Hello,

We are a small firm that builds measuring instruments to order, each for one laboratory. We expect to need two a year of a round optical bench with a fixed hexapod truss, and an optical gauge that reads changes in the truss's height. Each laboratory will rearrange the bench by hand for its own trials.

The truss holds apart two facing copper mirrors that are already chosen: concave, 126 mm across, 20 mm thick, 375 mm radius, with three M4 threads on an 84 mm circle in the back. Their centres must be 375 mm apart, within 1 mm. We must see 10 nm of height change, and its direction, over several micrometres. The truss carries 2 kg more on top, and the bench 50 kg of equipment, which fixes with M6 screws at 25 mm pitch.

A 40 kg draught cover goes over everything. Its foot is 1,045 mm outside and 930 mm inside, with M8 holes every 10 degrees on a 1,010 mm circle; we need at least 24 of them. It is 800 mm high inside, and gets pushed sideways with up to 200 N.

The bench surface may be 700 mm above the floor at most, and the whole 1,250 mm square and 200 kg without the cover. Pumps share the floor: from 10 Hz up, no more than a quarter of its vibration may reach the optics. People lean on the edge with up to 500 N, and nothing may tip over. The surface must level by half a degree each way.

Our rack gives 12 V at 1 A, 633 nm light by fibre with an FC/APC plug, and 0 to 100 V at 10 mA on TNC. It records signals on SMA, and shuts off the light when it loses a 12 V enable signal. A key at the bench must do that too.

The maker has a general instrument workshop with machining, sheet work, welding and printing, and outside suppliers of castings, mouldings, extrusions, finishes, optics and electronics.

Regards

**Design reasoning**

**What has to stay still, and what may be pushed**

The optics must float free of the floor, but the cover is heavy and gets pushed. So I split the instrument. A base flange on a welded stand takes the cover, and a separate deck floats above it with the truss and all the optics. If the cover stood on the deck, each 200 N push would move the optics.

The flange follows the cover: 1,045 mm across, with a raised ring outside 930 mm. Of the 36 places on the bolt circle, 32 are 9 mm holes for the cover and four are tapped M10 for the stand. The deck is 900 mm across, which leaves 15 mm all round inside the cover.

**Floating on air without toppling**

From 10 Hz up, a quarter may pass. A 3 Hz suspension passes 1/((10/3)² − 1) = 10% at 10 Hz before damping. Steel springs that soft sag 28 mm, and 16 mm more under 50 kg. Air mounts can be pumped back to mid stroke, so I buy three damped ones. Each carries about 280 N, and 450 N with bench and truss loaded evenly. With the whole 50 kg at the outermost threads over one mount, that one carries 287 + 490 × (1/3 + 2 × 406/930) = 880 N, against a rating of 1 kN.

A load on a ball above a soft diaphragm wants to topple the piston: 880 N × 31 mm = 27 N m/rad. One three-armed aluminium spider, 6 mm thick, is clamped between all the pistons and their seats. An arm resists with EI/L = 69 GPa × 1,080 mm⁴ / 310 mm = 240 N m/rad.

Three levelling studs with 16 mm ball ends stand in a cup, a groove and a sliding shoe, so the deck isn't strained when it warms or is levelled. They stand on a 310 mm radius, so the line between two of them passes 155 mm from the centre. The floating weight is about 800 N, and a person on the rim tips the deck at 800 × 155/295 = 420 N. That is less than 500 N. Two cross screws in each seat therefore pass the stud's neck and catch its ball after 1 mm.

**A deck that is stiff, not heavy**

A solid aluminium plate 110 mm thick would weigh 189 kg, nearly the whole allowance. A solid steel plate of the deck's own 61 kg would be only 12.5 mm thick. I bond two skins of 430 stainless, 3.8 and 4 mm, to a steel honeycomb, 110 mm in all. With the skins 106 mm apart, bending stiffness is over a hundred times that of the solid steel plate, before shear in the core.

Both skins are of one steel, so even warmth doesn't bow the deck. The M6 threads are cut in the top skin itself: 3 N m pulls about 2.5 kN, or some 56 MPa of shear in the thread. Nylon cups under the holes keep spills out of the core. The studs screw into bronze inserts that are potted into core and bottom skin.

**Six leaning tubes**

Six upright tubes would be simple, but they resist a sideways push only in bending. In stainless tube of 16 × 1.5 mm they give about 390 N/mm. The same tubes in pairs, leaning 25 degrees, work in tension and compression: 3 × 30 kN/mm × sin²25° = 16 kN/mm, before the joints. The extra 2 kg shortens the truss by about 0.13 µm, once.

The tubes are faced as a matched set and get bonded, tapped plugs. M5 screws pull them into angled seats in three feet and an 18 mm top plate. The top plate's upper face is 420 mm above the deck. With the upper mirror on its ledges and the lower one in a turned cell, the mirrors' centres are 374.7 mm apart.

**Reading 10 nm**

A probe on its own steel post would be the simplest gauge, but a 370 mm post grows 4 µm per kelvin. I use a Michelson interferometer whose measuring beam goes to the upper mirror, the lower one and back. It crosses the height four times, so a fringe is 633/4 = 158 nm, and 10 nm is 23 degrees of phase.

The truss itself grows about 8 µm per kelvin, or some 50 fringes, so fringes must be counted both ways. An eighth-wave plate in the reference arm, passed twice, sets one polarisation a quarter wave behind the other. A polarising cube parts them onto two detectors, which read sine and cosine. Two more detectors watch the power of the source and of the measuring arm.

The arms differ by 1,085 mm. A fringe is thus 138 MHz of laser frequency, and 2 MHz of drift reads as 2.3 nm.

**Set by hand, then left alone**

Motors would add heat and leads to settings that are made once per trial, so only the reference mirror is driven.

- **Levelling.** At the heaviest load the M12 × 1 thread needs about 880 N × (0.16 + 0.15 × 6) mm = 0.9 N m, which a 13 mm spanner gives easily. A locknut holds each stud.
- **Mirror tilt.** Screws of 0.25 mm pitch act 44.5 mm from the pivot on the large mounts, so a turn is 5.6 mrad. Springs hold the plate on a ball and two screw tips.
- **Reference path.** A bought crossed-roller stage moves 13 mm. It is straight to 0.1 mrad, which turns the beam 0.2 mrad; a whole fringe across the 2 mm beam takes 0.32 mrad.
- **Fringe sweep.** A bought 200 N piezo moves a 7 g mirror by 10 µm. The rack's 10 mA into 2 µF gives 0.5 mm/s.

**Made two at a time**

Two a year pay for no patterns or moulds. Blocks, mounts and feet are milled from 6061, and round parts are turned. The supply box is laser-cut and folded aluminium sheet. The top skin's 785 grid holes are pierced and tapped on a turret press, then both its faces are ground.

The stand is welded from 60 × 3 mm square tube. Its bolt holes are drilled after welding, through a template. Two levelling chocks take up what the stand is out of flat, and a thin stay beside each takes the side load off the chock's ball seat. Optics, posts, adjusters, air mounts and connectors are bought.

**Leads that don't carry the floor upstairs**

Leads leave the deck through three 38 mm ports and cross to the base in slack loops, but for the fibre, which makes a short S-bend. Each ends in a plug or lug within reach. The fibre's plug stands free under the flange, where it can be cleaned. Supply, signal, piezo and fibre plugs have different threads. The key switch on the supply box breaks the enable line.

**Order of work**

The stand is welded, drilled and painted, then the flange goes on with spider, seats and air mounts. The deck is bonded face down in one pressing, potted, given its studs and hoisted on. Lower mirror and most optics follow, then the truss, which is built aside. The rear detector must go in before the supply box, whose outlet block stands over it.

**Against the brief**

- Mirror distance: met, 374.7 mm.
- 10 nm with direction: missed while the deck's temperature drifts, otherwise to be tested. Deck, fold bracket, lower mirror and two mounts give false height when they warm. Each carries a thermistor, but its correction factor, and that for the air, must be measured at set-up. The measuring arm runs 350 mm further across the deck, so the 0.01 K to which a thermistor reads is 350 mm × 10.4 × 10⁻⁶ × 0.01 / 2 = 18 nm. Before release the reference arm must be lengthened to match.
- 50 kg on the bench and 2 kg on the truss: met at the air mounts, 880 N of 1 kN at worst. The deck must be pumped level after each change of load. With the 50 kg at the outermost threads between two mounts, the third stud keeps only (800 × 155 − 490 × 251)/465 = 2 N, on an estimated weight, so the mounts must move further out.
- M6 at 25 mm: met, except round ports and truss feet.
- Cover: met, with 30 bolts, since the stays cover two of the 32 holes from below. The top stands 692 mm above the flange at the upper end of all travel.
- 200 N sideways: met. The stays see about 100 MPa of the steel's 235. At the cover's top the push makes 234 N m, and the whole tips at 160 kg × 9.81 × 0.325 m = 510 N m.
- Surface height: met, 600 mm, and under 620 mm at the rim when raised and tilted as far as it goes.
- Floor space: met, 1,108 × 1,045 mm with lashing eyes.
- Mass: met by estimate, 160 kg.
- Vibration: to be tested, since damping and leads add to the 10%.
- 500 N on the edge: met. A lifted ball is caught after 1 mm, and its piston after 3 mm. A fully loaded mount can see 1,530 N, and then rests on its 3 kN stop. The whole tips only at 160 kg × 9.81 × 325/198 = 2.6 kN on the flange's edge.
- Levelling: met, 1.07 degrees in the worst direction.
- Rack services: met for supply, plugs and enable line. The shutter itself is the rack's. I must still ask whether its laser holds 2 MHz, its fibre keeps polarisation, and it reads five thermistors and the air. What it lacks must be added.
- Key at the bench: missed while the cover is on, since the supply box stands under it. Before release, a second key switch, on the stand outside the cover, must break the enable line too, which costs one more switch and a short lead.

Two more points stay open. The rear detector can't be lifted out with the supply box in place, so the outlet block must move, and the fine tilt screws have no end stops, which must be added.

design.py (build123d, millimetres) builds the pieces and their assembly, and ends with product, the parts list, where each made piece names the folder of its shop programs. Its other words: bodies: what moves as one, the first standing still; joins: how the copies of a body hold; joints: a tree, each at 0 in the pose drawn; stops: copies that meet at the end of a range; loops: pins that close a linkage; couples: gears, screws, belts and cables; followers: pushed along until they touch; springs: their two ends; cables: drawn only; order: each copy with the way it comes from, and how far; show: about six seconds of the product at work; carries: the load of its use; yearly: how many are made in a year; spec: the ratings, loads, sizes and flows of such a product; drives: what moves each axis; tools: tool points with their payload. Part 1 of 4:

FILE: design.py
"""Round optical bench with a fixed hexapod truss, on the base flange of a draught cover. A Michelson interferometer reads the height of the truss."""

import math
from collections import defaultdict
from functools import cache

from build123d import *


UP, DOWN = Vector(0, 0, 1), Vector(0, 0, -1)
EAST, WEST, NORTH, SOUTH = Vector(1, 0, 0), Vector(-1, 0, 0), Vector(0, 1, 0), Vector(0, -1, 0)
ON_BASE = (Align.CENTER, Align.CENTER, Align.MIN)
COARSE = {3: 0.5, 4: 0.7, 5: 0.8, 6: 1, 8: 1.25, 10: 1.5, 12: 1.75}  # ISO 261 pitches
CLEAR = {3: 3.4, 4: 4.5, 5: 5.5, 6: 6.6, 8: 9, 10: 11}  # ISO 273 clearance holes
HEAD_ROOM = {3: 6.5, 4: 8, 5: 10, 6: 11, 10: 18}  # counterbores for ISO 4762 heads
LEAD_IN, SKIN_EDGE = 0.5, 0.3  # chamfers: at the mouth of a seat, and round the deck
BOND = 0.1  # play across a bonded seat
SLIP = 0.05  # play across a sliding seat


def polar(radius, angle):
    return radius * math.cos(math.radians(angle)), radius * math.sin(math.radians(angle))


def bearing(start, end):
    return math.degrees(math.atan2(end[1] - start[1], end[0] - start[0]))


def mirror_normal(before, place, after):
    """Of the mirror at place that sends light from before on to after."""
    return ((Vector(before) - Vector(place)).normalized() + (Vector(after) - Vector(place)).normalized()).normalized()


# Base flange and stand; their x axis is BASE_TURN from the room's
BASE_TURN = -2
DECK_HEIGHT = 600  # above the floor
FLANGE_DROP = 228  # from the deck's top to the flange's
FLANGE_D, FLANGE_T, WELL_D, WELL_DEPTH, WELL_CHAMFER, FLANGE_EDGE = 1045, 20, 930, 6, 3, 1
BOLT_R, BOLT_COUNT, BOLT_D = 505, 36, 9
STAND_BOLT_ANGLES = (40, 140, 220, 320)  # these four of the edge holes are tapped M10
BOLT_XY = [polar(BOLT_R, angle) for angle in range(0, 360, 360 // BOLT_COUNT) if angle not in STAND_BOLT_ANGLES]
STAND_BOLT_X, BEAM_Y = polar(BOLT_R, STAND_BOLT_ANGLES[0])
BEAM_HOLE = 12  # ISO 273 coarse; drilled in the welded stand through a template of the flange's pattern, good to 0.2, which leaves 0.7 of play each way after coating
SPACER_D, SPACER_H = 50, 70
# The flange stands on two spacers at the right and two levelling chocks at the left, which take up what the welded stand is out of flat; a stay beside each chock takes the side load off its ball seat
CHOCK_FOOT, CHOCK_HEX, CHOCK_NECK_D, CHOCK_HEAD = (64, 8), (55, 38), 44, (76, 16)  # across and high
STAY_PAD, STAY_PAD_T, STAY_PAD_R = [(-542, 22), (-524, 40), (-425, 15)], 10, 12  # x and half width
STAY_W, STAY_T, STAY_R, STAY_SLOPE, STAY_END, STAY_THREAD = 14, 4, 4, 45, 9, 12
STAY_LOW, STAY_HIGH = (-472, 337), (-425, 221)  # its screws, in the pad and under the flange
EYE_X, EYE_T, EYE_W, EYE_H, EYE_R, EYE_HOLE, EYE_DROP = 428, 10, 40, 38, 16, 16, 4  # lashing eyes, upright at the right and flat on the left caps
BOX, BOX_WALL, BOX_R, VENT_D = 60, 3, 6, 4  # square tube of the stand
BEAM_L, RAIL_X, STAND_LEG_X = 1064, 405, 495
RAIL_L = 2 * BEAM_Y - BOX
CAP_W, CAP_T = 58, 3
STAND_TOP = DECK_HEIGHT - FLANGE_DROP - FLANGE_T - SPACER_H
LEG_PLATE_T, LEG_LIFT, FOOT_NUT_H = 10, 40, 10.8  # each leg stands on a screw foot with a locknut
LEVELLER_D, LEVELLER_PAD_H, LEVELLER_HEX, LEVELLER_THREAD, LEVELLER_H = 50, 14, (17, 6), 12, 75
STAND_LEG_L = STAND_TOP - BOX - LEG_PLATE_T - LEG_LIFT
FEED_XY = [polar(422, angle) for angle in (-149, -119, -89)]  # ports in the well
FEED_D, FEED_T, FEED_HOLE, FEED_SPIGOT, FEED_BOSS_D, FEED_BOSS_H = 58, 6, 24, 6, 20, 12
FEED_SCREWS = [polar(21, angle) for angle in (30, 150, 270)]
FEED_SEAT_Z, FEED_GRUB_Z, FEED_NOSE, FEED_BORE = 2, 9, 16, 12.2
FEED_THREAD_L = FEED_SPIGOT + FEED_SEAT_Z
CONDUIT_D, CONDUIT_WALL, CONDUIT_L = 12, 1, 102  # guards the fibre; with its set screw eased it slides out downward over fibre and plug, which then pass the port
FIBRE_BRACKET_XY = (FEED_XY[1][0] + 80, FEED_XY[1][1])  # under the flange, where the fibre's plug stands free to be cleaned
FIBRE_BRACKET_LEG, FIBRE_BRACKET_T, FIBRE_BRACKET_W, FIBRE_DROP, FIBRE_BRACKET_THREAD = 50, 6, 40, 34, 8
FIBRE_BRACKET_SCREWS = [(30, y) for y in (-12, 12)]
JUNCTION_XY, JUNCTION_TURN, JUNCTION_SIZE, JUNCTION_SCREW_R = (-182, -256), -30, (70, 70, 32), 25
JUNCTION_SCREWS = [polar(r, JUNCTION_TURN) for r in (-JUNCTION_SCREW_R, JUNCTION_SCREW_R)]
JUNCTION_LID, JUNCTION_SEAM, JUNCTION_LID_PITCH, JUNCTION_RIBS, JUNCTION_RIB = 5, 0.6, 58, (2, 16), (3, 1.5)
GLAND_D, GLAND_H, SUPPLY_GLAND, LOOM_SOCKET = 15, 8, (-16, 14), (16, 15)
SIGNAL_XY, SIGNAL_D, SIGNAL_T, SIGNAL_HOLE, SIGNAL_SPIGOT = (0, 405), 110, 6, 80, 2  # plate of sockets at the rear of the well, a hand's reach from the rim
SIGNAL_SCREWS = [polar(48, angle) for angle in (30, 150, 270)]
SIGNAL_SOCKETS = {name: polar(26, 90 + 72 * k) for k, name in enumerate(("front detector", "left detector", "rear detector", "right detector", "piezo"))}
FLANGE_EARTH = (-100, 405)

# Round connectors: thread, pitch and hexagon. Each service has its own, so that no plug fits a socket of another
SMA, TNC, FC = (6.35, 0.706, 8), (11.1, 0.907, 16), (8, 0.75, 9.5)  # signals 1/4-36 UNS, piezo 7/16-28 UNEF, fibre M8 x 0.75 with a round nut
POWER, LOOM = (5, 0.5, 7), (12, 1, 17)  # keyed: IEC 61076-2-105 M5 and IEC 61076-2-101 M12
SOCKET_SHANK, THROUGH_SHANK, SOCKET_HEX, SOCKET_NOSE, SOCKET_PIN, PLUG_Z = 8, 24, 2, 9, 3, 4
PLUG_L = {SMA: 18, TNC: 26, FC: 30, POWER: 20, LOOM: 36}

# Levelling supports
SUPPORT_R, SUPPORT_ANGLES = 310, (-86, 34, 154)  # in the room
AIR_D, AIR_BODY_H, AIR_PISTON_D, AIR_PISTON_FLATS, AIR_H, AIR_VALVE_Z, AIR_THREAD_L = 70, 50, 46, 41, 60, 40, 17  # air mounts: 280 N each at 1.7 bar; the deck floats at 3 Hz, and is isolated from 4.3 Hz up
SEAT_D, SEAT_H, SEAT_SPIGOT, SEAT_SLOT = 60, 30, 20, 3
# All three pistons are clamped flat to one spider, which keeps them upright: an arm rights its piston with 240 N m/rad, against 14 from the rated 450 N on a ball 31 over the diaphragm
SPIDER_W, SPIDER_T, SPIDER_FILLET, SPIDER_HOLE = SEAT_D, 6, 40, 10.5
SEAT_DOWEL_X, SEAT_DOWEL_DEPTH = 22, 7  # clocks a seat's groove on the spider
STUD_D, STUD_THREAD, STUD_PITCH, STUD_SHOULDER, STUD_L = 16, 12, 1, 25, 60  # from the ball's centre
STUD_NECK_D, STUD_NECK_Z, STUD_FLATS, STUD_FLATS_Z = 9, (1.5, 14), 13, (13, 22)
SOCKET_DEPTH, THRUST_PAD_D, THRUST_PAD_T = 20, 14, 3  # the hardened ball stands on a hardened pad
BALL_Z = SEAT_H - SOCKET_DEPTH + STUD_D / 2
CATCH_X, CATCH_Y, CATCH_THREAD, CATCH_PLAY = 24, 8.25, 10, 1  # two cross screws pass the stud's neck without touching, and catch its ball if the deck starts to tip
CATCH_Z = BALL_Z + STUD_NECK_Z[0] + CATCH_PLAY + 5 / 2
SHOE_W, SHOE_H, SHOE_SOCKET, SHOE_R, SHOE_TRAVEL = 28, 16, 10, 5.5, 2
SHOE_Z = SEAT_H - SOCKET_DEPTH + SHOE_SOCKET - SHOE_H
LEVEL_TRAVEL, SEAT_SWING = 5, 2.6
LEVEL_TURN = 360 * LEVEL_TRAVEL / STUD_PITCH
INSERT_D, INSERT_L, INSERT_COLLAR_D, INSERT_COLLAR_H, INSERT_THREAD_L = 36, 45, 50, 4, 32
INSERT_IN_BOTTOM, INSERT_IN_CORE, POTTING_H = 36.4, 44, 52  # the skin alone locates an insert; the core may cure 1 out of line, and leaves 4 all round for the potting
NUT_H = 6

# Deck; x and y run along the rows of the grid, GRID_TURN from the room's, and z = 0 is its top
GRID_TURN = 28
DECK_D, DECK_T, SKIN_T = 900, 110, 4  # both skins come from one stretcher-levelled sheet of 430, so that warmth doesn't bow the deck
SKIN_GRIND = 0.1  # off each face of the top skin, with the burrs of its holes
TOP_SKIN_T = SKIN_T - 2 * SKIN_GRIND
RIM_D, RIM_T, RIM_VENTS, RIM_VENT_D, RIM_VENT_START = 888, 2, 18, 4, -5
CORE_GLUE, RIM_GLUE = 0.05, 0.15  # glue lines: the skins close on the ground core, and the rim floats between them
CORE_H, RIM_H = (DECK_T - TOP_SKIN_T - SKIN_T - 2 * glue for glue in (CORE_GLUE, RIM_GLUE))
FILL_D = RIM_D - 2 * RIM_T - 0.6
CUP_D, CUP_H, CUP_WALL, CUP_FLANGE_D, CUP_RELIEF_D = 10, 12, 1, 18, 22
# The core is flat and corrugated foil by turns, laid up on a pin jig at the grid's pitch: 266 kg/m3, with one cell, 24 clear, under each hole.
# A cup's flange has 3 to spare all round; the core lies within 0.8 on the sleeves, and holds its pitch to 1 across the deck
CORE_FOIL, CORE_CREST = 0.3, 20
GRID, GRID_R = 25, 406  # optical breadboard grid, M6 at 25, tapped through the skin, whose thread bears 10 kN against the 2.5 kN of a screw at 3 N m
TRUSS_TURN = BASE_TURN - GRID_TURN
FOOT_ANGLES = [TRUSS_TURN + 120 * k for k in range(3)]
PORT_XY = [polar(380, angle) for angle in FOOT_ANGLES]
PORT_D, PORT_BORE, PORT_COLLAR_D, PORT_COLLAR_H = 44, 38, 58, 2
PORT_IN_CORE, PORT_IN_BOTTOM = 45, 44.4  # the sleeves stand in the top skin first, and pilot core and bottom skin
COMB_D, COMB_H, COMB_SPIGOT, COMB_HOLE = 52, 6, 6, 10  # SMA and fibre plugs pass
COMB_HOLES = [(0, 0)] + [polar(12, 60 * k) for k in range(6)]
INSERT_XY = [polar(SUPPORT_R, angle - GRID_TURN) for angle in SUPPORT_ANGLES]
POTTINGS = ("Front potting", "Right potting", "Left potting")  # each takes the shape of the cells round its insert

# Truss; its x axis points at a foot
FOOT_R, FOOT_D, FOOT_T = 262, 80, 14
FOOT_SCREWS, FOOT_DOWEL, DOWEL_D, DOWEL_L, DOWEL_HOLE = [(10, -19), (10, 19)], (27, 0), 5, 12, 5.2
TOP_Z, TOP_T, TOP_FLAT_R, TOP_FLAT_W, TOP_CORNER_R, TOP_OPENING = 420, 18, 144, 72, 6, 90
TOP_SPARE_R = 82  # three M6 threads for what the plate is to carry
STRUT_LOW, STRUT_HIGH = (246, 13), (133, 19.5)  # radius and side offset of a strut's axis, on the deck and under the top plate
STRUT_SEAT_Z, STRUT_SPOT_D, FOOT_WEB, TOP_WEB = 11, 19, 4, 6
TUBE_D, TUBE_WALL, TUBE_L = 16, 1.5, 424
PLUG_COLLAR, PLUG_SPIGOT = 6, 16
STRUT_L = TUBE_L + 2 * PLUG_COLLAR

# Copper mirrors; the centre of curvature of each lies on the face of the other
COPPER_D, COPPER_T, COPPER_FACE_D, COPPER_SPHERE = 126, 20, 114, 375
COPPER_SAG = COPPER_SPHERE - math.sqrt(COPPER_SPHERE**2 - (COPPER_FACE_D / 2) ** 2)
COPPER_SCREWS = [polar(42, angle) for angle in (45, 165, 285)]  # in the back, away from where the beam falls
BLOCK_W, BLOCK_R, BLOCK_LEDGE, BLOCK_H, BLOCK_SCREW_R = 26, (57, 97), 6, 27.5, (73, 88)
CLIP_R, CLIP_T, CLIP_PAD_R, CLIP_PAD_D, CLIP_PAD_T = 53, 4, 58, 8, 2
CELL_FOOT_D, CELL_FOOT_T, CELL_D, CELL_H, CELL_RECESS, CELL_HOLLOW_D, CELL_WEB = 168, 8, 134, 42, 2, 100, 10
CELL_SCREWS = [(3 * GRID, GRID / 2), (-3 * GRID, -GRID / 2)]

# Posts
BEAM = 75  # height of the light above the deck
POST_D, POST_L, POST_TOP, POST_STUD = 12.7, 40, 52, 6  # half-inch optical post with an M4 stud
HOLDER_D, HOLDER_H, HOLDER_FLOOR, THUMB_Z = 25, 45, 9, 37
POST_TRAVEL, POST_SINK = 20, POST_TOP - POST_L - HOLDER_FLOOR
SWINGS = {"front detector": [-77, 1.5], "rear detector": [-6, 117]}  # the barrel turns from the laser block to a strut, and the rear head from the supply box round to it again; the other posts turn all round
THUMB_D, THUMB_H, THUMB_SHANK, THUMB_TURNS = 16, 8, 11, 7

# Detector heads; z is the optical axis, y is up, and the post stands under the origin
HEAD_W, HEAD_BACK, HEAD_FRONT, LID_T = 2 * (BEAM - POST_TOP), -22, 30, 8
HEAD_ROOM_W, HEAD_ROOM_H, HEAD_LEDGE_Z, HEAD_WELL_W, HEAD_WELL_Z = 39, 30, 0, 22, 17
HEAD_STUD_XZ, HEAD_STUD_THREAD = (17, 8), 10  # an M6 thread in the top takes a stud for a shade or an iris
SHADE_STUD_L, KNURLED_NUT = 65, (24, 5, 12, 15)  # DIN 466 M6: rim across and high, collar across, height
LID_SCREWS = [(x, y) for x in (-17, 17) for y in (-19, 19)]
PD_BOARD, PD_BOARD_R, PD_BOARD_HOLES, BOARD_T = (36, 27), 5, [(-14, 0), (14, 0)], 1.6
PD_TERMINAL = (0, -8.5)
LID_SOCKETS = {POWER: -9, SMA: 9}
MIRROR_ARM_L, MIRROR_ARM_T, MIRROR_ARM_STEP, MIRROR_TAB = 54, 5, 3, (6, 18, 9)  # on the rear head
NOSE_THREAD, NOSE_SPIGOT, NOSE_D, NOSE_L = 20, 8, 24, 8
BARREL_NECK_D, BARREL_NECK_L, BARREL_D, BARREL_L, BARREL_GROOVES = 42, 50, 50, 104, (64, 78, 92)
BARREL_BORE, BARREL_FLOOR = 14, 12
SMALL_OPTIC, MID_OPTIC, RING_OPTIC, BIG_OPTIC = 12.7, 25.4, 40, 50.8  # catalogue optics; lenses are drawn as flat discs
LENS_T, MIRROR_T, CUBE, SMALL_APERTURE = 4, 6, 20, 10
NEST_W, NEST_DEPTH, NEST_RELIEF = CUBE + SLIP, 2, 6  # a cube stands in a nest that squares it within 0.2 degrees
OPTIC_CELL_L, FLAT_T, FLAT_RECESS, LEFT_OPTIC = 8, 3, 1, 19  # the field lens's metal cell, and small flats that are bonded into recesses
RING_THREAD, RING_BORE, RING_T, RING_SEAT, RING_SPARE = 42, 36, 4, 12, 1.5

# Pedestals, and the mounts that stand on them; z is the optical axis and y is up
PEDESTAL_H, PEDESTAL_W, PEDESTAL_X, PEDESTAL_WEB = 25, 30, (-10, 44), 10
PEDESTAL_SLOT, PEDESTAL_SEAT = (21, 36), 18  # lets a mount stand between the holes of the grid
MOUNT_DROP = BEAM - PEDESTAL_H
BACK_T, MOUNT_GAP, FRONT_T, MIRROR_RECESS = 12, 4, 10, 1.5
PIVOT_D, PIVOT_Z, PIVOT_RELIEF, TIP_D, TIP_Z, TILT = 8, 2, 4.5, 5, 3, 2
DRIVE_ARM = 44.5 / math.sqrt(2)
GREY_MOUNT = dict(side=90, corner=4, pivot=(0, 0), drives=[(DRIVE_ARM, DRIVE_ARM), (-DRIVE_ARM, DRIVE_ARM)], springs=[(-9, 15), (9, 15)], optic=BIG_OPTIC, knob="Knob")
LARGE_MOUNT = dict(GREY_MOUNT, corner=24, knob="Black knob", lug=(0, -25))  # lug: an M6 thread in the back for a thermistor
SMALL_MOUNT = dict(side=50, corner=4, pivot=(-17, 17), drives=[(-17, -17), (17, 17)], springs=[(-4, 16), (-16, 4)], optic=MID_OPTIC, knob="Black knob", lug=(14, -34))
ADJUSTER_D, ADJUSTER_PITCH, ADJUSTER_THREAD_Z, KNOB_PIN = 6, 0.25, (-24, -3), 8
BUSH_D, BUSH_COLLAR_D, BUSH_COLLAR_H = 9, 11, 1.5
KNOB_D, KNOB_H = 16, 18
HARD_PAD_D, HARD_PAD_T = 8, 2
PAD_SEAT = TIP_Z + TIP_D / 2 - MOUNT_GAP + HARD_PAD_T
PRELOAD = dict(wire=0.8, outer=6.8, active_coils=5, free_length=16, fitted_length=11)
PRELOAD_FLOOR, PRELOAD_HOLE, PRELOAD_ROOM = 3, 5.2, 9
PIEZO_D, PIEZO_L, PIEZO_OUT, PIEZO_TRAVEL = 25, 14, 2, 0.01
ROTATOR_T, ROTATOR_R = 20, 36
PLATE_BLOCK_W, PLATE_BLOCK_TOP, PLATE_BLOCK_T, PLATE_BLOCK_R, PLATE_BLOCK_BORE = 68, 30, 34, 6, 22.5
KEEPER_W, DRAG_W, DRAG_CORD = 4.3, 2.5, 1.8
DRAG_SQUEEZE = 0.1  # the greased ring is a brake and seals nothing: 0.2 N m, or 5 to 7 N at the rim
# Turning cells: the journal's ends, the knurled rim across and high, and the place and root of the grooves for keeper and drag ring
DIAL_CELL = dict(back=-ROTATOR_T / 2, face=ROTATOR_T / 2, rim=(76, 7), keeper=(-5, 54), drag=(3, 57))
PLAIN_CELL = dict(back=-5, face=PLATE_BLOCK_T / 2, rim=(54, 5), keeper=(0, 44), drag=(7, 47))
SAMPLER_D, SAMPLER_WALL, SAMPLER_L, SAMPLER_SEAT, SAMPLER_T, SAMPLER_RISE = 16, 3, 42, 10, 1, 24  # a mitred tube in the back of the wave plate's block
SAMPLER_GRUB_Z = (SAMPLER_SEAT - PLATE_BLOCK_T) / 2
TICK_COUNT, TICK_R, INDEX_R, TICK_W, TICK_DEPTH = 24, (32, 36), (40, 45), 1, 0.3
LENS_STAND_W, LENS_STAND_T, LENS_STAND_BORE = 64, 14, 22
LEAN_W, LEAN_T, LEAN_HEAD_Z, LEAN_ANGLE, LEAN_FOOT_T, LEAN_TOE, LEAN_R = 24, 14, (63, 87), 30, 10, 8, 6.5  # the left mirror's leaning bracket

# Path slide, a bought crossed-roller stage; x is the travel, away from the mirror's face
SLIDE_TRAVEL, SLIDE_PITCH = 13, 0.5
SLIDE_L, SLIDE_W, SLIDE_H, SLIDE_FLOOR, SLIDE_WALL, SLIDE_GAP = 116, 65, 16, 6, 8, 0.5
SLIDE_INNER = (SLIDE_W + SLIDE_TRAVEL) / 2
WAY_W, WAY_H, SLIDE_AXIS_Z, SLIDE_SCREW_D, SLIDE_NUT, SLIDE_KNOB = 24, 12, 9, 4, 8, (14, 16)
LOCK_X, LOCK_Z, LOCK_LUG_W, LOCK_SHANK, LOCK_KNOB, LOCK_TURNS = 22, 11, 12, 10, (10, 5), 12
SLIDE_FEET = [(-2 * GRID, -GRID), (-2 * GRID, GRID), (2 * GRID, -GRID)]
CARRIAGE_SCREWS = [(x, y) for x in (-26, 26) for y in (-18, 18)]  # like the feet, they lie clear of the mount, under a straight driver
SLIDE_PLATE_W, SLIDE_CHANNEL, CARRIAGE_HEAD, MOUNT_HEAD = 50, 2, 4.5, 5.5
SLIDE_PLATE_T = PEDESTAL_H + SLIDE_CHANNEL - SLIDE_H

# Blocks; each stands on z = 0, on two screws of the grid
LASER_BLOCK_X, LASER_BLOCK_Y, LASER_BLOCK_H, LASER_FEET = (-22, 18), (-42, 20), 108, [(0, 0), (0, -GRID)]
COLLIMATOR_D, COLLIMATOR_L, COLLIMATOR_GRUB_X = 25, 36, -13
SPLIT_X, SPLIT_Y, SPLIT_H, SPLIT_POCKET, SPLIT_PORT, SPLIT_FEET = (-50, 35), (-27, 23), 88, 32, 14, [(-GRID, 0), (GRID, 0)]
SHORT_SEAT, TALL_SEAT = 33, 53  # height of a grid screw's seat inside a block
ARM_PILLARS, ARM_TURN, ARM_W, ARM_T, ARM_PILLAR_D, ARM_PILLAR_H = (24, 36), 150, 10, 4, 7, 22
SOFT_SCREW_L = (8, 30)
NEST_Z = BEAM - CUBE / 2 + NEST_DEPTH
MAIN_TURN, MAIN_X, MAIN_Y, MAIN_H, MAIN_R, MAIN_BOSS_D, MAIN_FEET = 150, (-42, 62), (-20, 54), 50, 4, 38, [(-2 * GRID, 0), (0, -2 * GRID)]  # the main cube's block; its feet lie along the grid
BRIDGE_PILLARS, BRIDGE_X, BRIDGE_W, BRIDGE_T, BRIDGE_PILLAR_D, BRIDGE_PILLAR_H = (-26, 46), (-32, 56), 12, 6, 10, 36
TABLE_W, TABLE_PILLAR_END, TABLE_T, TABLE_NEST_TURN = 38, 26, NEST_Z - POST_TOP, 45
CLAMP_W, CLAMP_TOP, CLAMP_T = 24, 13, 14
CLAMP_GRUB_THREAD, CLAMP_STUD_THREAD = 8, 8

# The eighth-wave plate sits in the tip of a flat bar, which a red knob clamps on a riser; eased, the bar swings out of the beam
RETARDER_D, RETARDER_T, RETARDER_RECESS, RETARDER_BORE = 10, 1, 1.5, 6
BAR_TIP, BAR_Z, BAR_L, BAR_W, BAR_SKEW, BAR_KNOB = (8, 16), (66, 82), 36, 13, 20, 18
RISER_X, RISER_Y = (-16, 10), (-10, 12)
RED_SHANK, RED_COLLAR, RED_HEAD = 25, (7, 11), (12, 17)  # across and high

# Isolator in its split clamp; z is the optical axis and y is up
ISOLATOR_D, ISOLATOR_L, ISOLATOR_NOSE_D, ISOLATOR_NOSE_L, ISOLATOR_BORE = 22, 40, 16, 6, 5
SADDLE_W, SADDLE_FOOT_W, SADDLE_SIDE, SADDLE_T, SADDLE_GAP, SADDLE_SCREW_X = 58, 24, 13, 24, 2, 23
SADDLE_CAP_T, SADDLE_CAP_WALL, SADDLE_CAP_R = 6, 4, 4.5

# Fold bracket; its leg stands behind the viewer
FOLD_W, FOLD_ARM_Z, FOLD_LEG_W, FOLD_HEAD_W, FOLD_R = 18, (62, 84), 20, 18, 9
FOLD_LEAK_D, FOLD_LEAK_DROP, FOLD_LUG_YZ = 6, 2, (-84, 73)

# Viewer: a block over the wave plate, with a sloping screen behind a raised lip; z = 0 is its underside
VIEWER_XY, VIEWER_TURN, VIEWER_Z = (0, -118), -8, 104
VIEWER_X, VIEWER_DEPTH, VIEWER_H, VIEWER_BEVEL, VIEWER_R, VIEWER_SEAT = (-35, 122), 58, 42, 14, 8.5, 15
VIEWER_SPARE_XZ = (-24, 22)  # an M6 thread in the front takes a shade for the screen
DESK_X, DESK_H, DESK_SLOPE = 48, 7, 18
LIP_X, LIP_W, LIP_H = 40, 18, 12
SCREEN_X, SCREEN_Y, SCREEN_T, SCREEN_R, SCREEN_RECESS = (51, 119), (5, 57), 3, 5.5, 3.5
WINDOW_X, WINDOW_Y = (56, 114), (10, 50)
UPRIGHT_XY, UPRIGHT_W, UPRIGHT_Y, UPRIGHT_TAP_Y = (-GRID, -4.5 * GRID), 18, (-9, 25), 16
VIEWER_PILLAR_XY, VIEWER_PILLAR_D = (3 * GRID, -5.5 * GRID), 20

# Leads
LEAD_CLIP, LEAD_CLIP_BORE, LUG_T, LUG_L = (12, 12, 8), 4.1, 0.8, 18
LEAD_D, LOOM_D, POWER_LEAD_D, FIBRE_D, SENSE_LEAD_D = 4, 7, 3.5, 3, 2
TIE_W, TIE_T, TIE_BITE, COUPLER_L = 3.5, 1.2, 0.2, 20

# Grey supply box
CASE_W, CASE_D, CASE_H, SHEET_T, SHEET_R = 110, 85, 185, 1.5, 1.5
CHASSIS_END, CHASSIS_W, TAB_W, TAB_RELIEF = -52, 81.6, 20, 2
CASE_TABS = [(CHASSIS_END + TAB_W / 2, -1, 36, 26), (CHASSIS_END + TAB_W / 2, 1, 36, 26), (18, 1, 16, 10)]  # x, side, length and height of the screw
CASE_FEET = [(0, 0), (-GRID, GRID)]  # a driver reaches them through the holes of socket and key switch
INLET_D, KEY_D, PANEL_PLAY, CLINCH_D, RELIEF_PAST, COVER_HOLE = 22, 12, 0.3, 4.2, 1, 3.8
INLET_FLATS, KEY_FLATS = 20, 10.5  # both sit in double-D holes, which take the torque of plug and key
PANEL_CUTOUTS = list(zip((INLET_D, KEY_D), (INLET_FLATS, KEY_FLATS), CASE_FEET))
SUPPLY_BOARD, SUPPLY_BOARD_R, SUPPLY_BOARD_Z, STANDOFF_L = (60, 90), 2, 66, 8
SUPPLY_HOLES = [(x, y) for x in (-25, 25) for y in (-40, 40)]
SUPPLY_TERMINALS = {"inlet": (-13, 36), "key": (13, 36), "detectors": (0, -28)}
OUTLET_SIZE, OUTLET_YZ, OUTLET_ROOM, OUTLET_WIRE_D = (58, 54, 44), (-12, 150), (42, 32, 38), 16
OUTLET_SCREWS = [(0, -21.5), (0, 21.5)]
OUTLET_SOCKETS = [(y, z) for y in (-9, 9) for z in (13, 30)]


def grid(column, row):
    return column * GRID, row * GRID


def beyond(place, distance, angle):
    return tuple(Vector(place) + polar(distance, angle))[:2]


def crossing(place, angle, other, other_angle):
    """Where the line from place along angle meets that from other along other_angle."""
    aside = seen_from(other, other_angle, place)[1]
    return beyond(place, aside / math.sin(math.radians(other_angle - angle)), angle)


def seen_from(origin, angle, place):
    """Where place lies in a frame on origin that is turned by angle."""
    return tuple((Vector(place) - Vector(origin)).rotate(Axis.Z, -angle))[:2]


# The light's path across the deck
# The pick-off and main cubes are coated on the diagonal that runs from -x -y to +x +y.
# Source: a frequency-stabilised helium-neon laser in the rack, 1 mW by polarisation-maintaining fibre. The arms differ by 1085, so a fringe is 138 MHz, and its 2 MHz of drift are 2.3 nm of height.
# In: collimator, pick-off cube (half goes on to the right detector), isolator, half-wave plate (which sets the polarisation to 45 degrees), sampler plate, main cube.
# Reference arm: from the main cube through the eighth-wave plate to the mirror on the piezo, and back, which puts the upright polarisation a quarter wave behind the level one.
# Measuring arm: far mirror, field lens, rear mirror, fold plate (a tenth goes on to the front detector), a focus on the upper copper mirror,
# the lower copper mirror, and back. That focus is the lower mirror's centre of curvature, so the light retraces its way; a fringe is 158 nm of truss height.
# Back towards the source: the sampler plate throws a tenth of both arms' light up through the viewer's window onto its screen, where the two spots are brought together with the mirror screws.
# Out: from the main cube to the polarising cube on the prism table, a wire-grid cube that works up to 25 degrees off square. Upright light goes by the mirror on the rear head's arm into that head.
# Level light goes on through a lens to its focus on the mirrored back of a quarter-wave plate, comes back upright, and leaves the cube's fourth face for the left mirror and the left detector; turning that plate trims its share.
# These two detectors read sine and cosine, so fringes are counted up and down. The piezo sweeps them to fit their gains and phase, and rests at 0 V during a reading.
# Deck, fold bracket, lower mirror, far mount and rear mount each give a false height when they warm, so each carries a thermistor.
# The rack takes off each share by a factor that is measured when the bench is set up, and the air's share by its barometer and thermometer.
INPUT_COLUMN, MAIN_ROW, LASER_ROW = 0, 6.5, -15.5
LASER_BLOCK, PICK_OFF, RIGHT_DETECTOR = grid(-4, LASER_ROW + 1), grid(INPUT_COLUMN, LASER_ROW), grid(4, LASER_ROW)
ISOLATOR, MAIN_CUBE = grid(INPUT_COLUMN, -11.5), grid(INPUT_COLUMN, MAIN_ROW)
WAVE_PLATE, FAR_MIRROR = (MAIN_CUBE[0], -152), (MAIN_CUBE[0], 305)
RETARDER, RETARDER_POST, SLIDE = (135, MAIN_CUBE[1]), grid(6, MAIN_ROW - 1), grid(13, MAIN_ROW)
FIELD_LENS, FRONT_DETECTOR, DIAGONAL = grid(4, 11.5), grid(-9, -10.5), 51.5
FOLD, REAR_MIRROR = beyond(FRONT_DETECTOR, 390, DIAGONAL), crossing(FRONT_DETECTOR, DIAGONAL, FAR_MIRROR, bearing(FAR_MIRROR, FIELD_LENS))
REAR_MOUNT_SHIFT = 15  # the beam meets the rear mirror so far off its centre
FOCUS_Z = TOP_Z + BLOCK_LEDGE + COPPER_SAG
OUTPUT_CUBE, TABLE_POST, LENS_STAND, CATS_EYE = (-93, MAIN_CUBE[1]), grid(-4, MAIN_ROW), grid(-7, MAIN_ROW), (-202, MAIN_CUBE[1])
REAR_DETECTOR, REAR_HEADING, LEFT_DETECTOR = grid(-4, 10.5), 12, grid(-12, 2.5)
ARM_MIRROR = beyond(REAR_DETECTOR, MIRROR_ARM_L, REAR_HEADING)
OUTPUT_BEARING = bearing(OUTPUT_CUBE, ARM_MIRROR)
LEFT_MIRROR = crossing(OUTPUT_CUBE, OUTPUT_BEARING, LEFT_DETECTOR, 0)
TABLE_TURN = OUTPUT_BEARING / 2 + 90  # along the polarising cube's coating

# Each detector's hole and the way it faces; each mirror with the points before and after it, and the way it faces; the holes that take the grid screws
DETECTORS = {"right detector": (RIGHT_DETECTOR, 180), "front detector": (FRONT_DETECTOR, DIAGONAL), "left detector": (LEFT_DETECTOR, 0), "rear detector": (REAR_DETECTOR, REAR_HEADING)}
MIRRORS = {"far mirror": (MAIN_CUBE, FAR_MIRROR, REAR_MIRROR), "rear mirror": (FAR_MIRROR, REAR_MIRROR, FOLD), "left mirror": (OUTPUT_CUBE, LEFT_MIRROR, LEFT_DETECTOR), "arm mirror": (OUTPUT_CUBE, ARM_MIRROR, REAR_DETECTOR)}
FACING = {name: bearing((0, 0), tuple(mirror_normal(*path))) for name, path in MIRRORS.items()}
ANCHORS = {"far mirror": grid(-2, 12.5), "rear mirror": grid(10, 11.5), "left mirror": grid(-4, 0.5), "wave plate": grid(0, -7.5), "cat's eye": grid(-9, 6.5), "lens stand": grid(-6, 5.5), "fold": grid(4, -0.5), "earth": grid(2, 14.5), "thermistor": grid(-3, -7.5)}
CASE = grid(-8, 12.5)


# Features that many pieces share

THREADS = defaultdict(list)


def thread(name, male, d, pitch, start, end):
    THREADS[name].append({"male": male, "d": d, "pitch": pitch, "from": list(Vector(start)), "to": list(Vector(end))})


def holes(d, places, way, depth):
    """Flat-bottomed holes from each place along way."""
    with Locations(*[Plane(origin=Vector(place), z_dir=way) for place in places]):
        Cylinder(d / 2, depth, align=ON_BASE, mode=Mode.SUBTRACT)


def seats(d, places, way, depth):
    """Holes that a fitted part enters, with a lead-in at their mouths."""
    holes(d, places, way, depth)
    with Locations(*[Plane(origin=Vector(place), z_dir=way) for place in places]):
        Cone(d / 2 + LEAD_IN, d / 2, LEAD_IN, align=ON_BASE, mode=Mode.SUBTRACT)


def tapped(name, d, places, way, depth, blind=False, pitch=None):
    """Threads at their major diameter; a blind one is drilled three pitches deeper."""
    pitch = pitch or COARSE[d]
    holes(d, places, way, depth)
    if blind:
        holes(d - pitch, places, way, depth + 3 * pitch)
    for place in places:
        thread(name, False, d, pitch, place, Vector(place) + way * depth)


def counterbored(size, places, way, head, depth):
    holes(HEAD_ROOM[size], places, way, head)
    holes(CLEAR[size], places, way, depth)


def socket_holes(name, kind, places, way, depth):
    tapped(name, kind[0], places, way, depth, pitch=kind[1])


def level(points, z):
    return [(x, y, z) for x, y in points]


def half_section(*points, dome=None):
    """A turned outline from (diameter, z) points; with dome, its first edge is an arc of that radius."""
    points = [(d / 2, z) for d, z in points]
    with BuildSketch(Plane.XZ) as section:
        with BuildLine():
            if dome:
                RadiusArc(points[0], points[1], dome)
            Polyline(*points[bool(dome):], points[0])
        make_face()
    return section.sketch


def plate(x, y, radius=0, z=0):
    """A rectangle from x[0] to x[1] and y[0] to y[1], with round corners."""
    with BuildSketch(Plane.XY.offset(z)) as outline:
        with Locations((sum(x) / 2, sum(y) / 2)):
            if radius:
                RectangleRounded(x[1] - x[0], y[1] - y[0], radius)
            else:
                Rectangle(x[1] - x[0], y[1] - y[0])
    return outline.sketch


def double_d(d, flats, place=(0, 0), z=0):
    """A circle with two flats, which lie along x."""
    with BuildSketch(Plane.XY.offset(z)) as outline:
        with Locations(place):
            Circle(d / 2)
            Rectangle(2 * d, flats, mode=Mode.INTERSECT)
    return outline.sketch


def about(width):
    return [-width / 2, width / 2]


def chamfered(d, z0, z1, c=LEAD_IN):
    """The outside of a round step, from z0 up to z1, with both edges broken."""
    return (d - 2 * c, z0), (d, z0 + c), (d, z1 - c), (d - 2 * c, z1)


def relieved(d, pitch, shoulder, tip):
    """The outside of a male thread, from the relief at its shoulder to its chamfered tip."""
    way, root = math.copysign(1, tip - shoulder), d - 1.5 * pitch
    return (root, shoulder), (root, shoulder + way * 2 * pitch), (d, shoulder + way * 2 * pitch), (d, tip - way * 0.75 * pitch), (root, tip)


def turn_z(point, angle):
    return Vector(point).rotate(Axis.Z, angle)


def strut(foot, side):
    """Lower seat and direction of one of the two struts on a foot, in the truss's frame."""
    low = Vector(STRUT_LOW[0], side * STRUT_LOW[1], 0)
    high = turn_z((STRUT_HIGH[0], -side * STRUT_HIGH[1], TOP_Z - TOP_T), side * 60)
    way = (high - low).normalized()
    return turn_z(low + way * (STRUT_SEAT_Z / way.Z), 120 * foot), turn_z(way, 120 * foot)


STRUTS = [strut(foot, side) for foot in range(3) for side in (-1, 1)]
FOOT_SEATS = [(seat - Vector(FOOT_R, 0, 0), way) for seat, way in STRUTS[:2]]
TOP_SEATS = [(seat + way * STRUT_L - Vector(0, 0, TOP_Z - TOP_T), way) for seat, way in STRUTS]


def on_feet(points):
    return [tuple(turn_z((FOOT_R + x, y, 0), angle))[:2] for angle in FOOT_ANGLES for x, y in points]


KEEP_CLEAR = [(place, PORT_COLLAR_D / 2 + 6) for place in PORT_XY] + [(place, FOOT_D / 2 + 4) for place in on_feet([(0, 0)])]
GRID_XY = [place for row in range(-16, 16) for column in range(-16, 17) if math.hypot(*(place := (column * GRID, (row + 0.5) * GRID))) <= GRID_R
           and all(math.dist(place, centre) > radius for centre, radius in KEEP_CLEAR)]
DECK_TAPS, DECK_DOWELS = GRID_XY + on_feet(FOOT_SCREWS), on_feet([FOOT_DOWEL])
SEAT_XY = [polar(SUPPORT_R, angle - BASE_TURN) for angle in SUPPORT_ANGLES]
SEAT_TURNS = [bearing(SEAT_XY[0] if k else (0, 0), place) for k, place in enumerate(SEAT_XY)]  # both grooves point at the cup
SEAT_DOWELS = [tuple(Vector(place) + polar(SEAT_DOWEL_X, angle))[:2] for place, angle in zip(SEAT_XY, SEAT_TURNS)]


# Stand and base flange

def square_tube():
    with BuildSketch() as section:
        RectangleRounded(BOX, BOX, BOX_R)
        RectangleRounded(BOX - 2 * BOX_WALL, BOX - 2 * BOX_WALL, BOX_R - BOX_WALL, mode=Mode.SUBTRACT)
    return section.sketch


def make_stand_beam():
    with BuildPart() as part:
        extrude(square_tube(), BEAM_L / 2, both=True)
        holes(BEAM_HOLE, [(0, BOX / 2, z) for z in (-STAND_BOLT_X, STAND_BOLT_X)], SOUTH, BOX_WALL)
        holes(HEAD_ROOM[10], [(0, -BOX / 2, z) for z in (-STAND_BOLT_X, STAND_BOLT_X)], NORTH, BOX_WALL)  # lets screw and key in
    return part.part


def vented_tube(length):
    with BuildPart() as part:
        extrude(square_tube(), length / 2, both=True)
        holes(VENT_D, [(0, -BOX / 2, 0)], NORTH, BOX_WALL)
    return part.part


def make_stand_rail():
    return vented_tube(RAIL_L)


def make_stand_leg():
    return vented_tube(STAND_LEG_L)


def make_stand_cap():
    with BuildPart() as part:
        extrude(plate(about(CAP_W), about(CAP_W), BOX_R - 1), CAP_T)
    return part.part


def make_leg_plate():
    with BuildPart() as part:
        extrude(plate(about(CAP_W), about(CAP_W), BOX_R - 1), LEG_PLATE_T)
        tapped("Leg plate", LEVELLER_THREAD, [(0, 0, LEG_PLATE_T)], DOWN, LEG_PLATE_T)
    return part.part


def make_stay_pad():
    with BuildPart() as part:
        with BuildSketch() as outline:
            Polygon(*[(x, -y) for x, y in STAY_PAD], *STAY_PAD[::-1], align=None)
            fillet(outline.vertices(), STAY_PAD_R)
        extrude(amount=STAY_PAD_T)
        tapped("Stay pad", 6, [(STAY_LOW[0], STAY_LOW[1] - BEAM_Y, STAY_PAD_T)], DOWN, STAY_PAD_T)
    return part.part


STAY_L, STAY_RISE = math.dist(STAY_LOW, STAY_HIGH), SPACER_H - STAY_PAD_T - STAY_T
STAY_FOOT = (STAY_L - STAY_RISE / math.tan(math.radians(STAY_SLOPE))) / 2  # from a screw to its bend


def make_flange_stay():
    """A flat bar, joggled from the pad up to the flange's underside."""
    mitre = STAY_T / 2 * math.tan(math.radians(STAY_SLOPE / 2))
    under = [(-STAY_END, 0), (STAY_FOOT + mitre, 0), (STAY_L - STAY_FOOT + mitre, STAY_RISE), (STAY_L + STAY_END, STAY_RISE)]
    over = [(STAY_L - x, STAY_RISE + STAY_T - z) for x, z in under]
    with BuildPart() as part:
        with BuildSketch(Plane.XZ) as side:
            Polygon(*under, *over, align=None)
            for corner, radius in ((1, STAY_R + STAY_T), (2, STAY_R)):
                fillet([side.vertices().sort_by_distance(edge[corner])[0] for edge in (under, over)], radius)
        extrude(amount=STAY_W / 2, both=True)
        holes(CLEAR[6], [(0, 0, 0), (STAY_L, 0, STAY_RISE)], UP, STAY_T)
    return part.part


def make_lashing_eye():
    with BuildPart() as part:
        with BuildSketch() as outline:
            Rectangle(EYE_W, EYE_H, align=(Align.CENTER, Align.MIN))
            fillet(outline.vertices().group_by(Axis.Y)[-1], EYE_R)
        extrude(amount=EYE_T)
        holes(EYE_HOLE, [(0, EYE_H - EYE_W / 2, 0)], UP, EYE_T)
    return part.part


def make_flange_spacer():
    with BuildPart() as part:
        revolve(half_section((CLEAR[10], 0), *chamfered(SPACER_D, 0, SPACER_H, 1), (CLEAR[10], SPACER_H)), Axis.Z)
    return part.part


def make_base_flange():
    floor = FLANGE_T - WELL_DEPTH
    with BuildPart() as part:
        Cylinder(FLANGE_D / 2, FLANGE_T, align=ON_BASE)
        chamfer(part.edges().filter_by(GeomType.CIRCLE), FLANGE_EDGE)
        holes(WELL_D, [(0, 0, FLANGE_T)], DOWN, WELL_DEPTH)
        chamfer(part.faces().sort_by(Axis.Z)[-1].inner_wires()[0].edges(), WELL_CHAMFER)
        holes(BOLT_D, level(BOLT_XY, FLANGE_T), DOWN, FLANGE_T)
        tapped("Base flange", 10, level([polar(BOLT_R, a) for a in STAND_BOLT_ANGLES], FLANGE_T), DOWN, FLANGE_T)
        holes(CLEAR[10], level(SEAT_XY, floor), DOWN, floor)
        holes(FEED_HOLE, level(FEED_XY, floor), DOWN, floor)
        tapped("Base flange", 4, [(x + dx, y + dy, floor) for x, y in FEED_XY for dx, dy in FEED_SCREWS], DOWN, floor)
        holes(CLEAR[4], [(JUNCTION_XY[0] + x, JUNCTION_XY[1] + y, floor) for x, y in JUNCTION_SCREWS], DOWN, floor)
        holes(SIGNAL_HOLE, [(*SIGNAL_XY, floor)], DOWN, floor)
        tapped("Base flange", 4, [(SIGNAL_XY[0] + x, SIGNAL_XY[1] + y, floor) for x, y in SIGNAL_SCREWS], DOWN, floor)
        tapped("Base flange", 6, [(*FLANGE_EARTH, floor)], DOWN, floor)
        tapped("Base flange", 4, [(FIBRE_BRACKET_XY[0] + x, FIBRE_BRACKET_XY[1] + y, 0) for x, y in FIBRE_BRACKET_SCREWS], UP, FIBRE_BRACKET_THREAD, blind=True)
        tapped("Base flange", 6, [(STAY_HIGH[0], side * STAY_HIGH[1], 0) for side in (-1, 1)], UP, STAY_THREAD, blind=True)
    return part.part


def port_section():
    spigot = FEED_HOLE - 0.2
    return half_section((0, -FEED_SPIGOT), (spigot - 1, -FEED_SPIGOT), (spigot, LEAD_IN - FEED_SPIGOT), (spigot, 0), (FEED_D, 0), (FEED_D, FEED_T - 1), (FEED_D - 2, FEED_T),
                        (FEED_BOSS_D, FEED_T), (FEED_BOSS_D, FEED_BOSS_H - LEAD_IN), (FEED_BOSS_D - 1, FEED_BOSS_H), (0, FEED_BOSS_H))


def make_port_flange():
    with BuildPart() as part:
        revolve(port_section(), Axis.Z)
        holes(CLEAR[4], level(FEED_SCREWS, FEED_T), DOWN, FEED_T)
        seats(FEED_BORE, [(0, 0, FEED_BOSS_H)], DOWN, FEED_BOSS_H - FEED_SEAT_Z)
        socket_holes("Port flange", LOOM, [(0, 0, -FEED_SPIGOT)], UP, FEED_THREAD_L)
    return part.part


def make_conduit_flange():
    """The conduit slides right through it, and is held by a set screw."""
    with BuildPart() as part:
        revolve(port_section(), Axis.Z)
        holes(CLEAR[4], level(FEED_SCREWS, FEED_T), DOWN, FEED_T)
        seats(FEED_BORE, [(0, 0, -FEED_SPIGOT)], UP, FEED_SPIGOT + FEED_BOSS_H)
        tapped("Conduit flange", 3, [(0, FEED_BOSS_D / 2, FEED_GRUB_Z)], SOUTH, FEED_BOSS_D / 4)
    return part.part


def make_fibre_bracket():
    """A length of angle, along y; one leg is screwed to the flange's underside, and the other hangs down with the fibre's adapter."""
    with BuildPart() as part:
        extrude(plate((0, FIBRE_BRACKET_LEG), about(FIBRE_BRACKET_W)), FIBRE_BRACKET_T)
        extrude(plate((0, FIBRE_BRACKET_T), about(FIBRE_BRACKET_W)), FIBRE_BRACKET_LEG)
        holes(CLEAR[4], level(FIBRE_BRACKET_SCREWS, 0), UP, FIBRE_BRACKET_T)
        socket_holes("Fibre bracket", LOOM, [(0, 0, FIBRE_DROP)], EAST, FIBRE_BRACKET_T)
    return part.part

def make_signal_plate():
    spigot = SIGNAL_HOLE - 0.2
    with BuildPart() as part:
        revolve(half_section((0, -SIGNAL_SPIGOT), (spigot - 1, -SIGNAL_SPIGOT), (spigot, LEAD_IN - SIGNAL_SPIGOT), (spigot, 0), *chamfered(SIGNAL_D, 0, SIGNAL_T), (0, SIGNAL_T)), Axis.Z)
        holes(CLEAR[4], level(SIGNAL_SCREWS, SIGNAL_T), DOWN, SIGNAL_T)
        for name, place in SIGNAL_SOCKETS.items():
            socket_holes("Signal plate", TNC if name == "piezo" else SMA, [(*place, SIGNAL_T)], DOWN, SIGNAL_T + SIGNAL_SPIGOT)
    return part.part


def tube(d, wall, length):
    with BuildPart() as part:
        Cylinder(d / 2, length, align=ON_BASE)
        holes(d - 2 * wall, [(0, 0, 0)], UP, length)
    return part.part


def make_conduit():
    return tube(CONDUIT_D, CONDUIT_WALL, CONDUIT_L)


# Levelling supports

def ball_socket(slot, z):
    with BuildSketch(Plane.XY.offset(z)) as outline:
        SlotCenterToCenter(slot, STUD_D + BOND) if slot else Circle((STUD_D + BOND) / 2)
    return outline.sketch


def catches(x):
    return [(x, y, CATCH_Z) for y in (-CATCH_Y, CATCH_Y)]


def seat(name, socket, depth, pad=True):
    with BuildPart() as part:
        revolve(half_section((0, -SEAT_SPIGOT), *relieved(10, COARSE[10], 0, -SEAT_SPIGOT)[::-1], *chamfered(SEAT_D, 0, SEAT_H), (0, SEAT_H)), Axis.Z)
        extrude(socket, -depth, mode=Mode.SUBTRACT)
        chamfer(part.faces().sort_by(Axis.Z)[-1].inner_wires()[0].edges(), LEAD_IN)
        if pad:
            holes(THRUST_PAD_D + BOND, [(0, 0, SEAT_H - depth)], DOWN, THRUST_PAD_T)
        for side in (-1, 1):
            holes(HEAD_ROOM[5], catches(side * CATCH_X), EAST * side, SEAT_D / 2)
        holes(CLEAR[5], catches(CATCH_X), WEST, 2 * CATCH_X - CATCH_THREAD)
        tapped(name, 5, catches(-CATCH_X), EAST, CATCH_THREAD)
        holes(DOWEL_D + BOND, [(SEAT_DOWEL_X, 0, 0)], UP, SEAT_DOWEL_DEPTH)
    thread(name, True, 10, COARSE[10], (0, 0, -SEAT_SPIGOT), (0, 0, -2 * COARSE[10]))
    return part.part


def make_cup_seat():
    return seat("Cup seat", ball_socket(0, SEAT_H), SOCKET_DEPTH)


def make_groove_seat():
    return seat("Groove seat", ball_socket(SEAT_SLOT, SEAT_H), SOCKET_DEPTH)


def make_shoe_seat():
    """Its shoe slides across its own groove, so that the third stud is free both ways and the deck stands unstrained."""
    return seat("Shoe seat", plate(about(SHOE_W + BOND), about(SHOE_W + SHOE_TRAVEL), SHOE_R, SEAT_H), SEAT_H - SHOE_Z, pad=False)


def make_seat_spider():
    """Ties the seats together, and floats with them on the three pistons."""
    with BuildPart() as part:
        with BuildSketch() as outline:
            with PolarLocations(SUPPORT_R / 2, len(SEAT_XY), start_angle=bearing((0, 0), SEAT_XY[0])):
                SlotCenterToCenter(SUPPORT_R, SPIDER_W)
            fillet(outline.vertices().sort_by_distance((0, 0, 0))[:len(SEAT_XY)], SPIDER_FILLET)
        extrude(amount=SPIDER_T)
        holes(SPIDER_HOLE, level(SEAT_XY, 0), UP, SPIDER_T)
        holes(DOWEL_D + BOND, level(SEAT_DOWELS, 0), UP, SPIDER_T)
    return part.part


def make_seat_shoe():
    with BuildPart() as part:
        extrude(plate(about(SHOE_W), about(SHOE_W), SHOE_R + 1), SHOE_H)
        extrude(ball_socket(SEAT_SLOT, SHOE_H), -SHOE_SOCKET, mode=Mode.SUBTRACT)
        chamfer(part.faces().sort_by(Axis.Z)[-1].inner_wires()[0].edges(), LEAD_IN)
        holes(THRUST_PAD_D + BOND, [(0, 0, SHOE_H - SHOE_SOCKET)], DOWN, THRUST_PAD_T)
    return part.part


def make_levelling_stud():
    low, high = STUD_NECK_Z
    neck = (STUD_D, low), (STUD_NECK_D, low), (STUD_NECK_D, high), (STUD_D, high)
    with BuildPart() as part:
        revolve(half_section((0, -STUD_D / 2), (STUD_D, 0), *neck, (STUD_D, STUD_SHOULDER), *relieved(STUD_THREAD, STUD_PITCH, STUD_SHOULDER, STUD_L), (0, STUD_L), dome=-STUD_D / 2), Axis.Z)
        with Locations(*[(0, side * (STUD_FLATS + STUD_D) / 2, STUD_FLATS_Z[0]) for side in (-1, 1)]):
            Box(STUD_D, STUD_D, STUD_FLATS_Z[1] - STUD_FLATS_Z[0], align=ON_BASE, mode=Mode.SUBTRACT)  # for a 13 spanner
    thread("Levelling stud", True, STUD_THREAD, STUD_PITCH, (0, 0, STUD_L), (0, 0, STUD_SHOULDER + 2 * STUD_PITCH))
    return part.part


def insert_shank(play=0):
    return (INSERT_D + play, 0), (INSERT_D + play, INSERT_L - 1), (INSERT_D + play - 2, INSERT_L), (0, INSERT_L)


def make_support_insert():
    with BuildPart() as part:
        revolve(half_section((0, -INSERT_COLLAR_H), (INSERT_COLLAR_D - 1, -INSERT_COLLAR_H), (INSERT_COLLAR_D, LEAD_IN - INSERT_COLLAR_H), (INSERT_COLLAR_D, 0), *insert_shank()), Axis.Z)
        tapped("Support insert", STUD_THREAD, [(0, 0, -INSERT_COLLAR_H)], UP, INSERT_THREAD_L, blind=True, pitch=STUD_PITCH)
    return part.part


# Deck

def perforated(d, *patterns):
    """A disc with holes; each pattern is a diameter and its places."""
    return Face(Wire.make_circle(d / 2), [Wire.make_circle(hole / 2, Plane((x, y, 0))) for hole, places in patterns for x, y in places])


def skin_edges(part):
    return part.edges().filter_by(GeomType.CIRCLE).group_by(SortBy.RADIUS)[-1]


def make_top_skin():
    with BuildPart() as part:
        extrude(perforated(DECK_D, (6, DECK_TAPS), (DOWEL_HOLE, DECK_DOWELS), (PORT_D, PORT_XY)), TOP_SKIN_T, UP)
        chamfer(skin_edges(part), SKIN_EDGE)
    for x, y in DECK_TAPS:
        thread("Top skin", False, 6, COARSE[6], (x, y, TOP_SKIN_T), (x, y, 0))
    return part.part


def make_bottom_skin():
    with BuildPart() as part:
        extrude(perforated(DECK_D, (INSERT_IN_BOTTOM, INSERT_XY), (PORT_IN_BOTTOM, PORT_XY)), SKIN_T, UP)
        chamfer(skin_edges(part), SKIN_EDGE)
    return part.part


def make_sealing_cup():
    """Closes a hole of the top skin from below, and keeps spills out of the core; it carries no load."""
    with BuildPart() as part:
        Cylinder(CUP_D / 2, CUP_H, align=ON_BASE)
        with Locations((0, 0, CUP_H - CUP_WALL)):
            Cylinder(CUP_FLANGE_D / 2, CUP_WALL, align=ON_BASE)  # the lap for the glue
        holes(CUP_D - 2 * CUP_WALL, [(0, 0, CUP_H)], DOWN, CUP_H - CUP_WALL)
    return part.part


@cache
def core_plan():
    half, crest = GRID / 2, GRID / 2 - CORE_FOIL  # each crest of the corrugation lies on a flat foil
    mouth = half + (half - CORE_CREST / 2) * half / crest
    cell = Wire.make_polygon([(mouth, -half), (CORE_CREST / 2, crest), (-CORE_CREST / 2, crest), (-mouth, -half)]).offset_2d(-CORE_FOIL / 2, Kind.INTERSECTION)
    cutouts = [(PORT_IN_CORE, PORT_XY), (INSERT_IN_CORE, INSERT_XY), (CUP_RELIEF_D, on_feet([*FOOT_SCREWS, FOOT_DOWEL]))]  # the last for the nine cups that lie off the grid
    span, reach, whole, cut = range(-DECK_D // GRID, DECK_D // GRID), math.hypot(mouth, half), [], []
    for column, row in [(column, row) for row in span for column in span]:
        centre = grid(column, row + 0.5)
        room = min(FILL_D / 2 - math.hypot(*centre), *(math.dist(centre, place) - d / 2 for d, places in cutouts for place in places))
        if room > -reach:
            (whole if room > reach else cut).append(Location((*centre, 0), (0, 0, 180 * ((column + row) % 2))) * cell)
    with BuildSketch() as edges:
        Circle(FILL_D / 2)
        add([Face(wire) for wire in cut], mode=Mode.SUBTRACT)
        for d, places in cutouts:
            with Locations(*places):
                Circle(d / 2, mode=Mode.SUBTRACT)
    outline = edges.faces().sort_by(SortBy.AREA)[-1]
    return Face(outline.outer_wire(), [*outline.inner_wires(), *whole])


def make_honeycomb():
    with BuildPart() as part:
        extrude(core_plan(), CORE_H, UP, clean=False)
    return part.part


def make_potting(place):
    """A stiff paste, injected from below, that fills the hole round an insert and each cell that the hole cuts open."""
    void = min(core_plan().inner_wires(), key=lambda wire: (wire.center(CenterOf.MASS) - Vector(place)).length)
    with BuildPart() as part:
        extrude(Pos(-Vector(place) + UP * (SKIN_T + CORE_GLUE)) * Face(void), POTTING_H - SKIN_T, UP)
        revolve(half_section((0, 0), *insert_shank(BOND)), Axis.Z, mode=Mode.SUBTRACT)
    return part.part


def make_rim():
    with BuildPart() as part:
        Cylinder(RIM_D / 2, RIM_H, align=ON_BASE)
        holes(RIM_D - 2 * RIM_T, [(0, 0, 0)], UP, RIM_H)
        for k in range(RIM_VENTS):
            way = turn_z(EAST, RIM_VENT_START + k * 360 / RIM_VENTS)
            holes(RIM_VENT_D, [way * (RIM_D / 2 - 2 * RIM_T) + UP * (RIM_H / 2)], way, 3 * RIM_T)
    return part.part


def make_port_sleeve():
    d = PORT_D - 3 * BOND
    with BuildPart() as part:
        revolve(half_section((PORT_BORE + 1, -DECK_T), (d - 1, -DECK_T), (d, LEAD_IN - DECK_T), (d, 0), (PORT_COLLAR_D, 0), (PORT_COLLAR_D, PORT_COLLAR_H - LEAD_IN), (PORT_COLLAR_D - 1, PORT_COLLAR_H),
                             (PORT_BORE + 2, PORT_COLLAR_H), (PORT_BORE, PORT_COLLAR_H - 1), (PORT_BORE, LEAD_IN - DECK_T)), Axis.Z)
    return part.part


def make_cable_comb():
    d = PORT_BORE - BOND
    with BuildPart() as part:
        revolve(half_section((0, -COMB_SPIGOT), (d - 1, -COMB_SPIGOT), (d, LEAD_IN - COMB_SPIGOT), (d, 0), (COMB_D, 0), (COMB_D, COMB_H - 2), (COMB_D - 4, COMB_H), (0, COMB_H)), Axis.Z)
        holes(COMB_HOLE, level(COMB_HOLES, COMB_H), DOWN, COMB_H + COMB_SPIGOT)
    return part.part


# Truss

def make_truss_foot():
    with BuildPart() as part:
        Cylinder(FOOT_D / 2, FOOT_T, align=ON_BASE)
        counterbored(6, level(FOOT_SCREWS, FOOT_T), DOWN, 6, FOOT_T)
        holes(DOWEL_D + SLIP, level([FOOT_DOWEL], FOOT_T), DOWN, FOOT_T)
        for place, way in FOOT_SEATS:
            holes(STRUT_SPOT_D, [place], way, FOOT_T)
            holes(CLEAR[5], [place], -way, FOOT_WEB)
            holes(HEAD_ROOM[5], [place - way * FOOT_WEB], -way, FOOT_T)
    return part.part


def make_truss_tube():
    return tube(TUBE_D, TUBE_WALL, TUBE_L)


def make_tube_plug():
    d, length = TUBE_D - 2 * TUBE_WALL - 3 * BOND, PLUG_COLLAR + PLUG_SPIGOT
    with BuildPart() as part:
        revolve(half_section((0, 0), (TUBE_D - 1, 0), (TUBE_D, LEAD_IN), (TUBE_D, PLUG_COLLAR), (d, PLUG_COLLAR), (d, length - LEAD_IN), (d - 1, length), (0, length)), Axis.Z)
        tapped("Tube plug", 5, [(0, 0, 0)], UP, 14, blind=True)
    return part.part
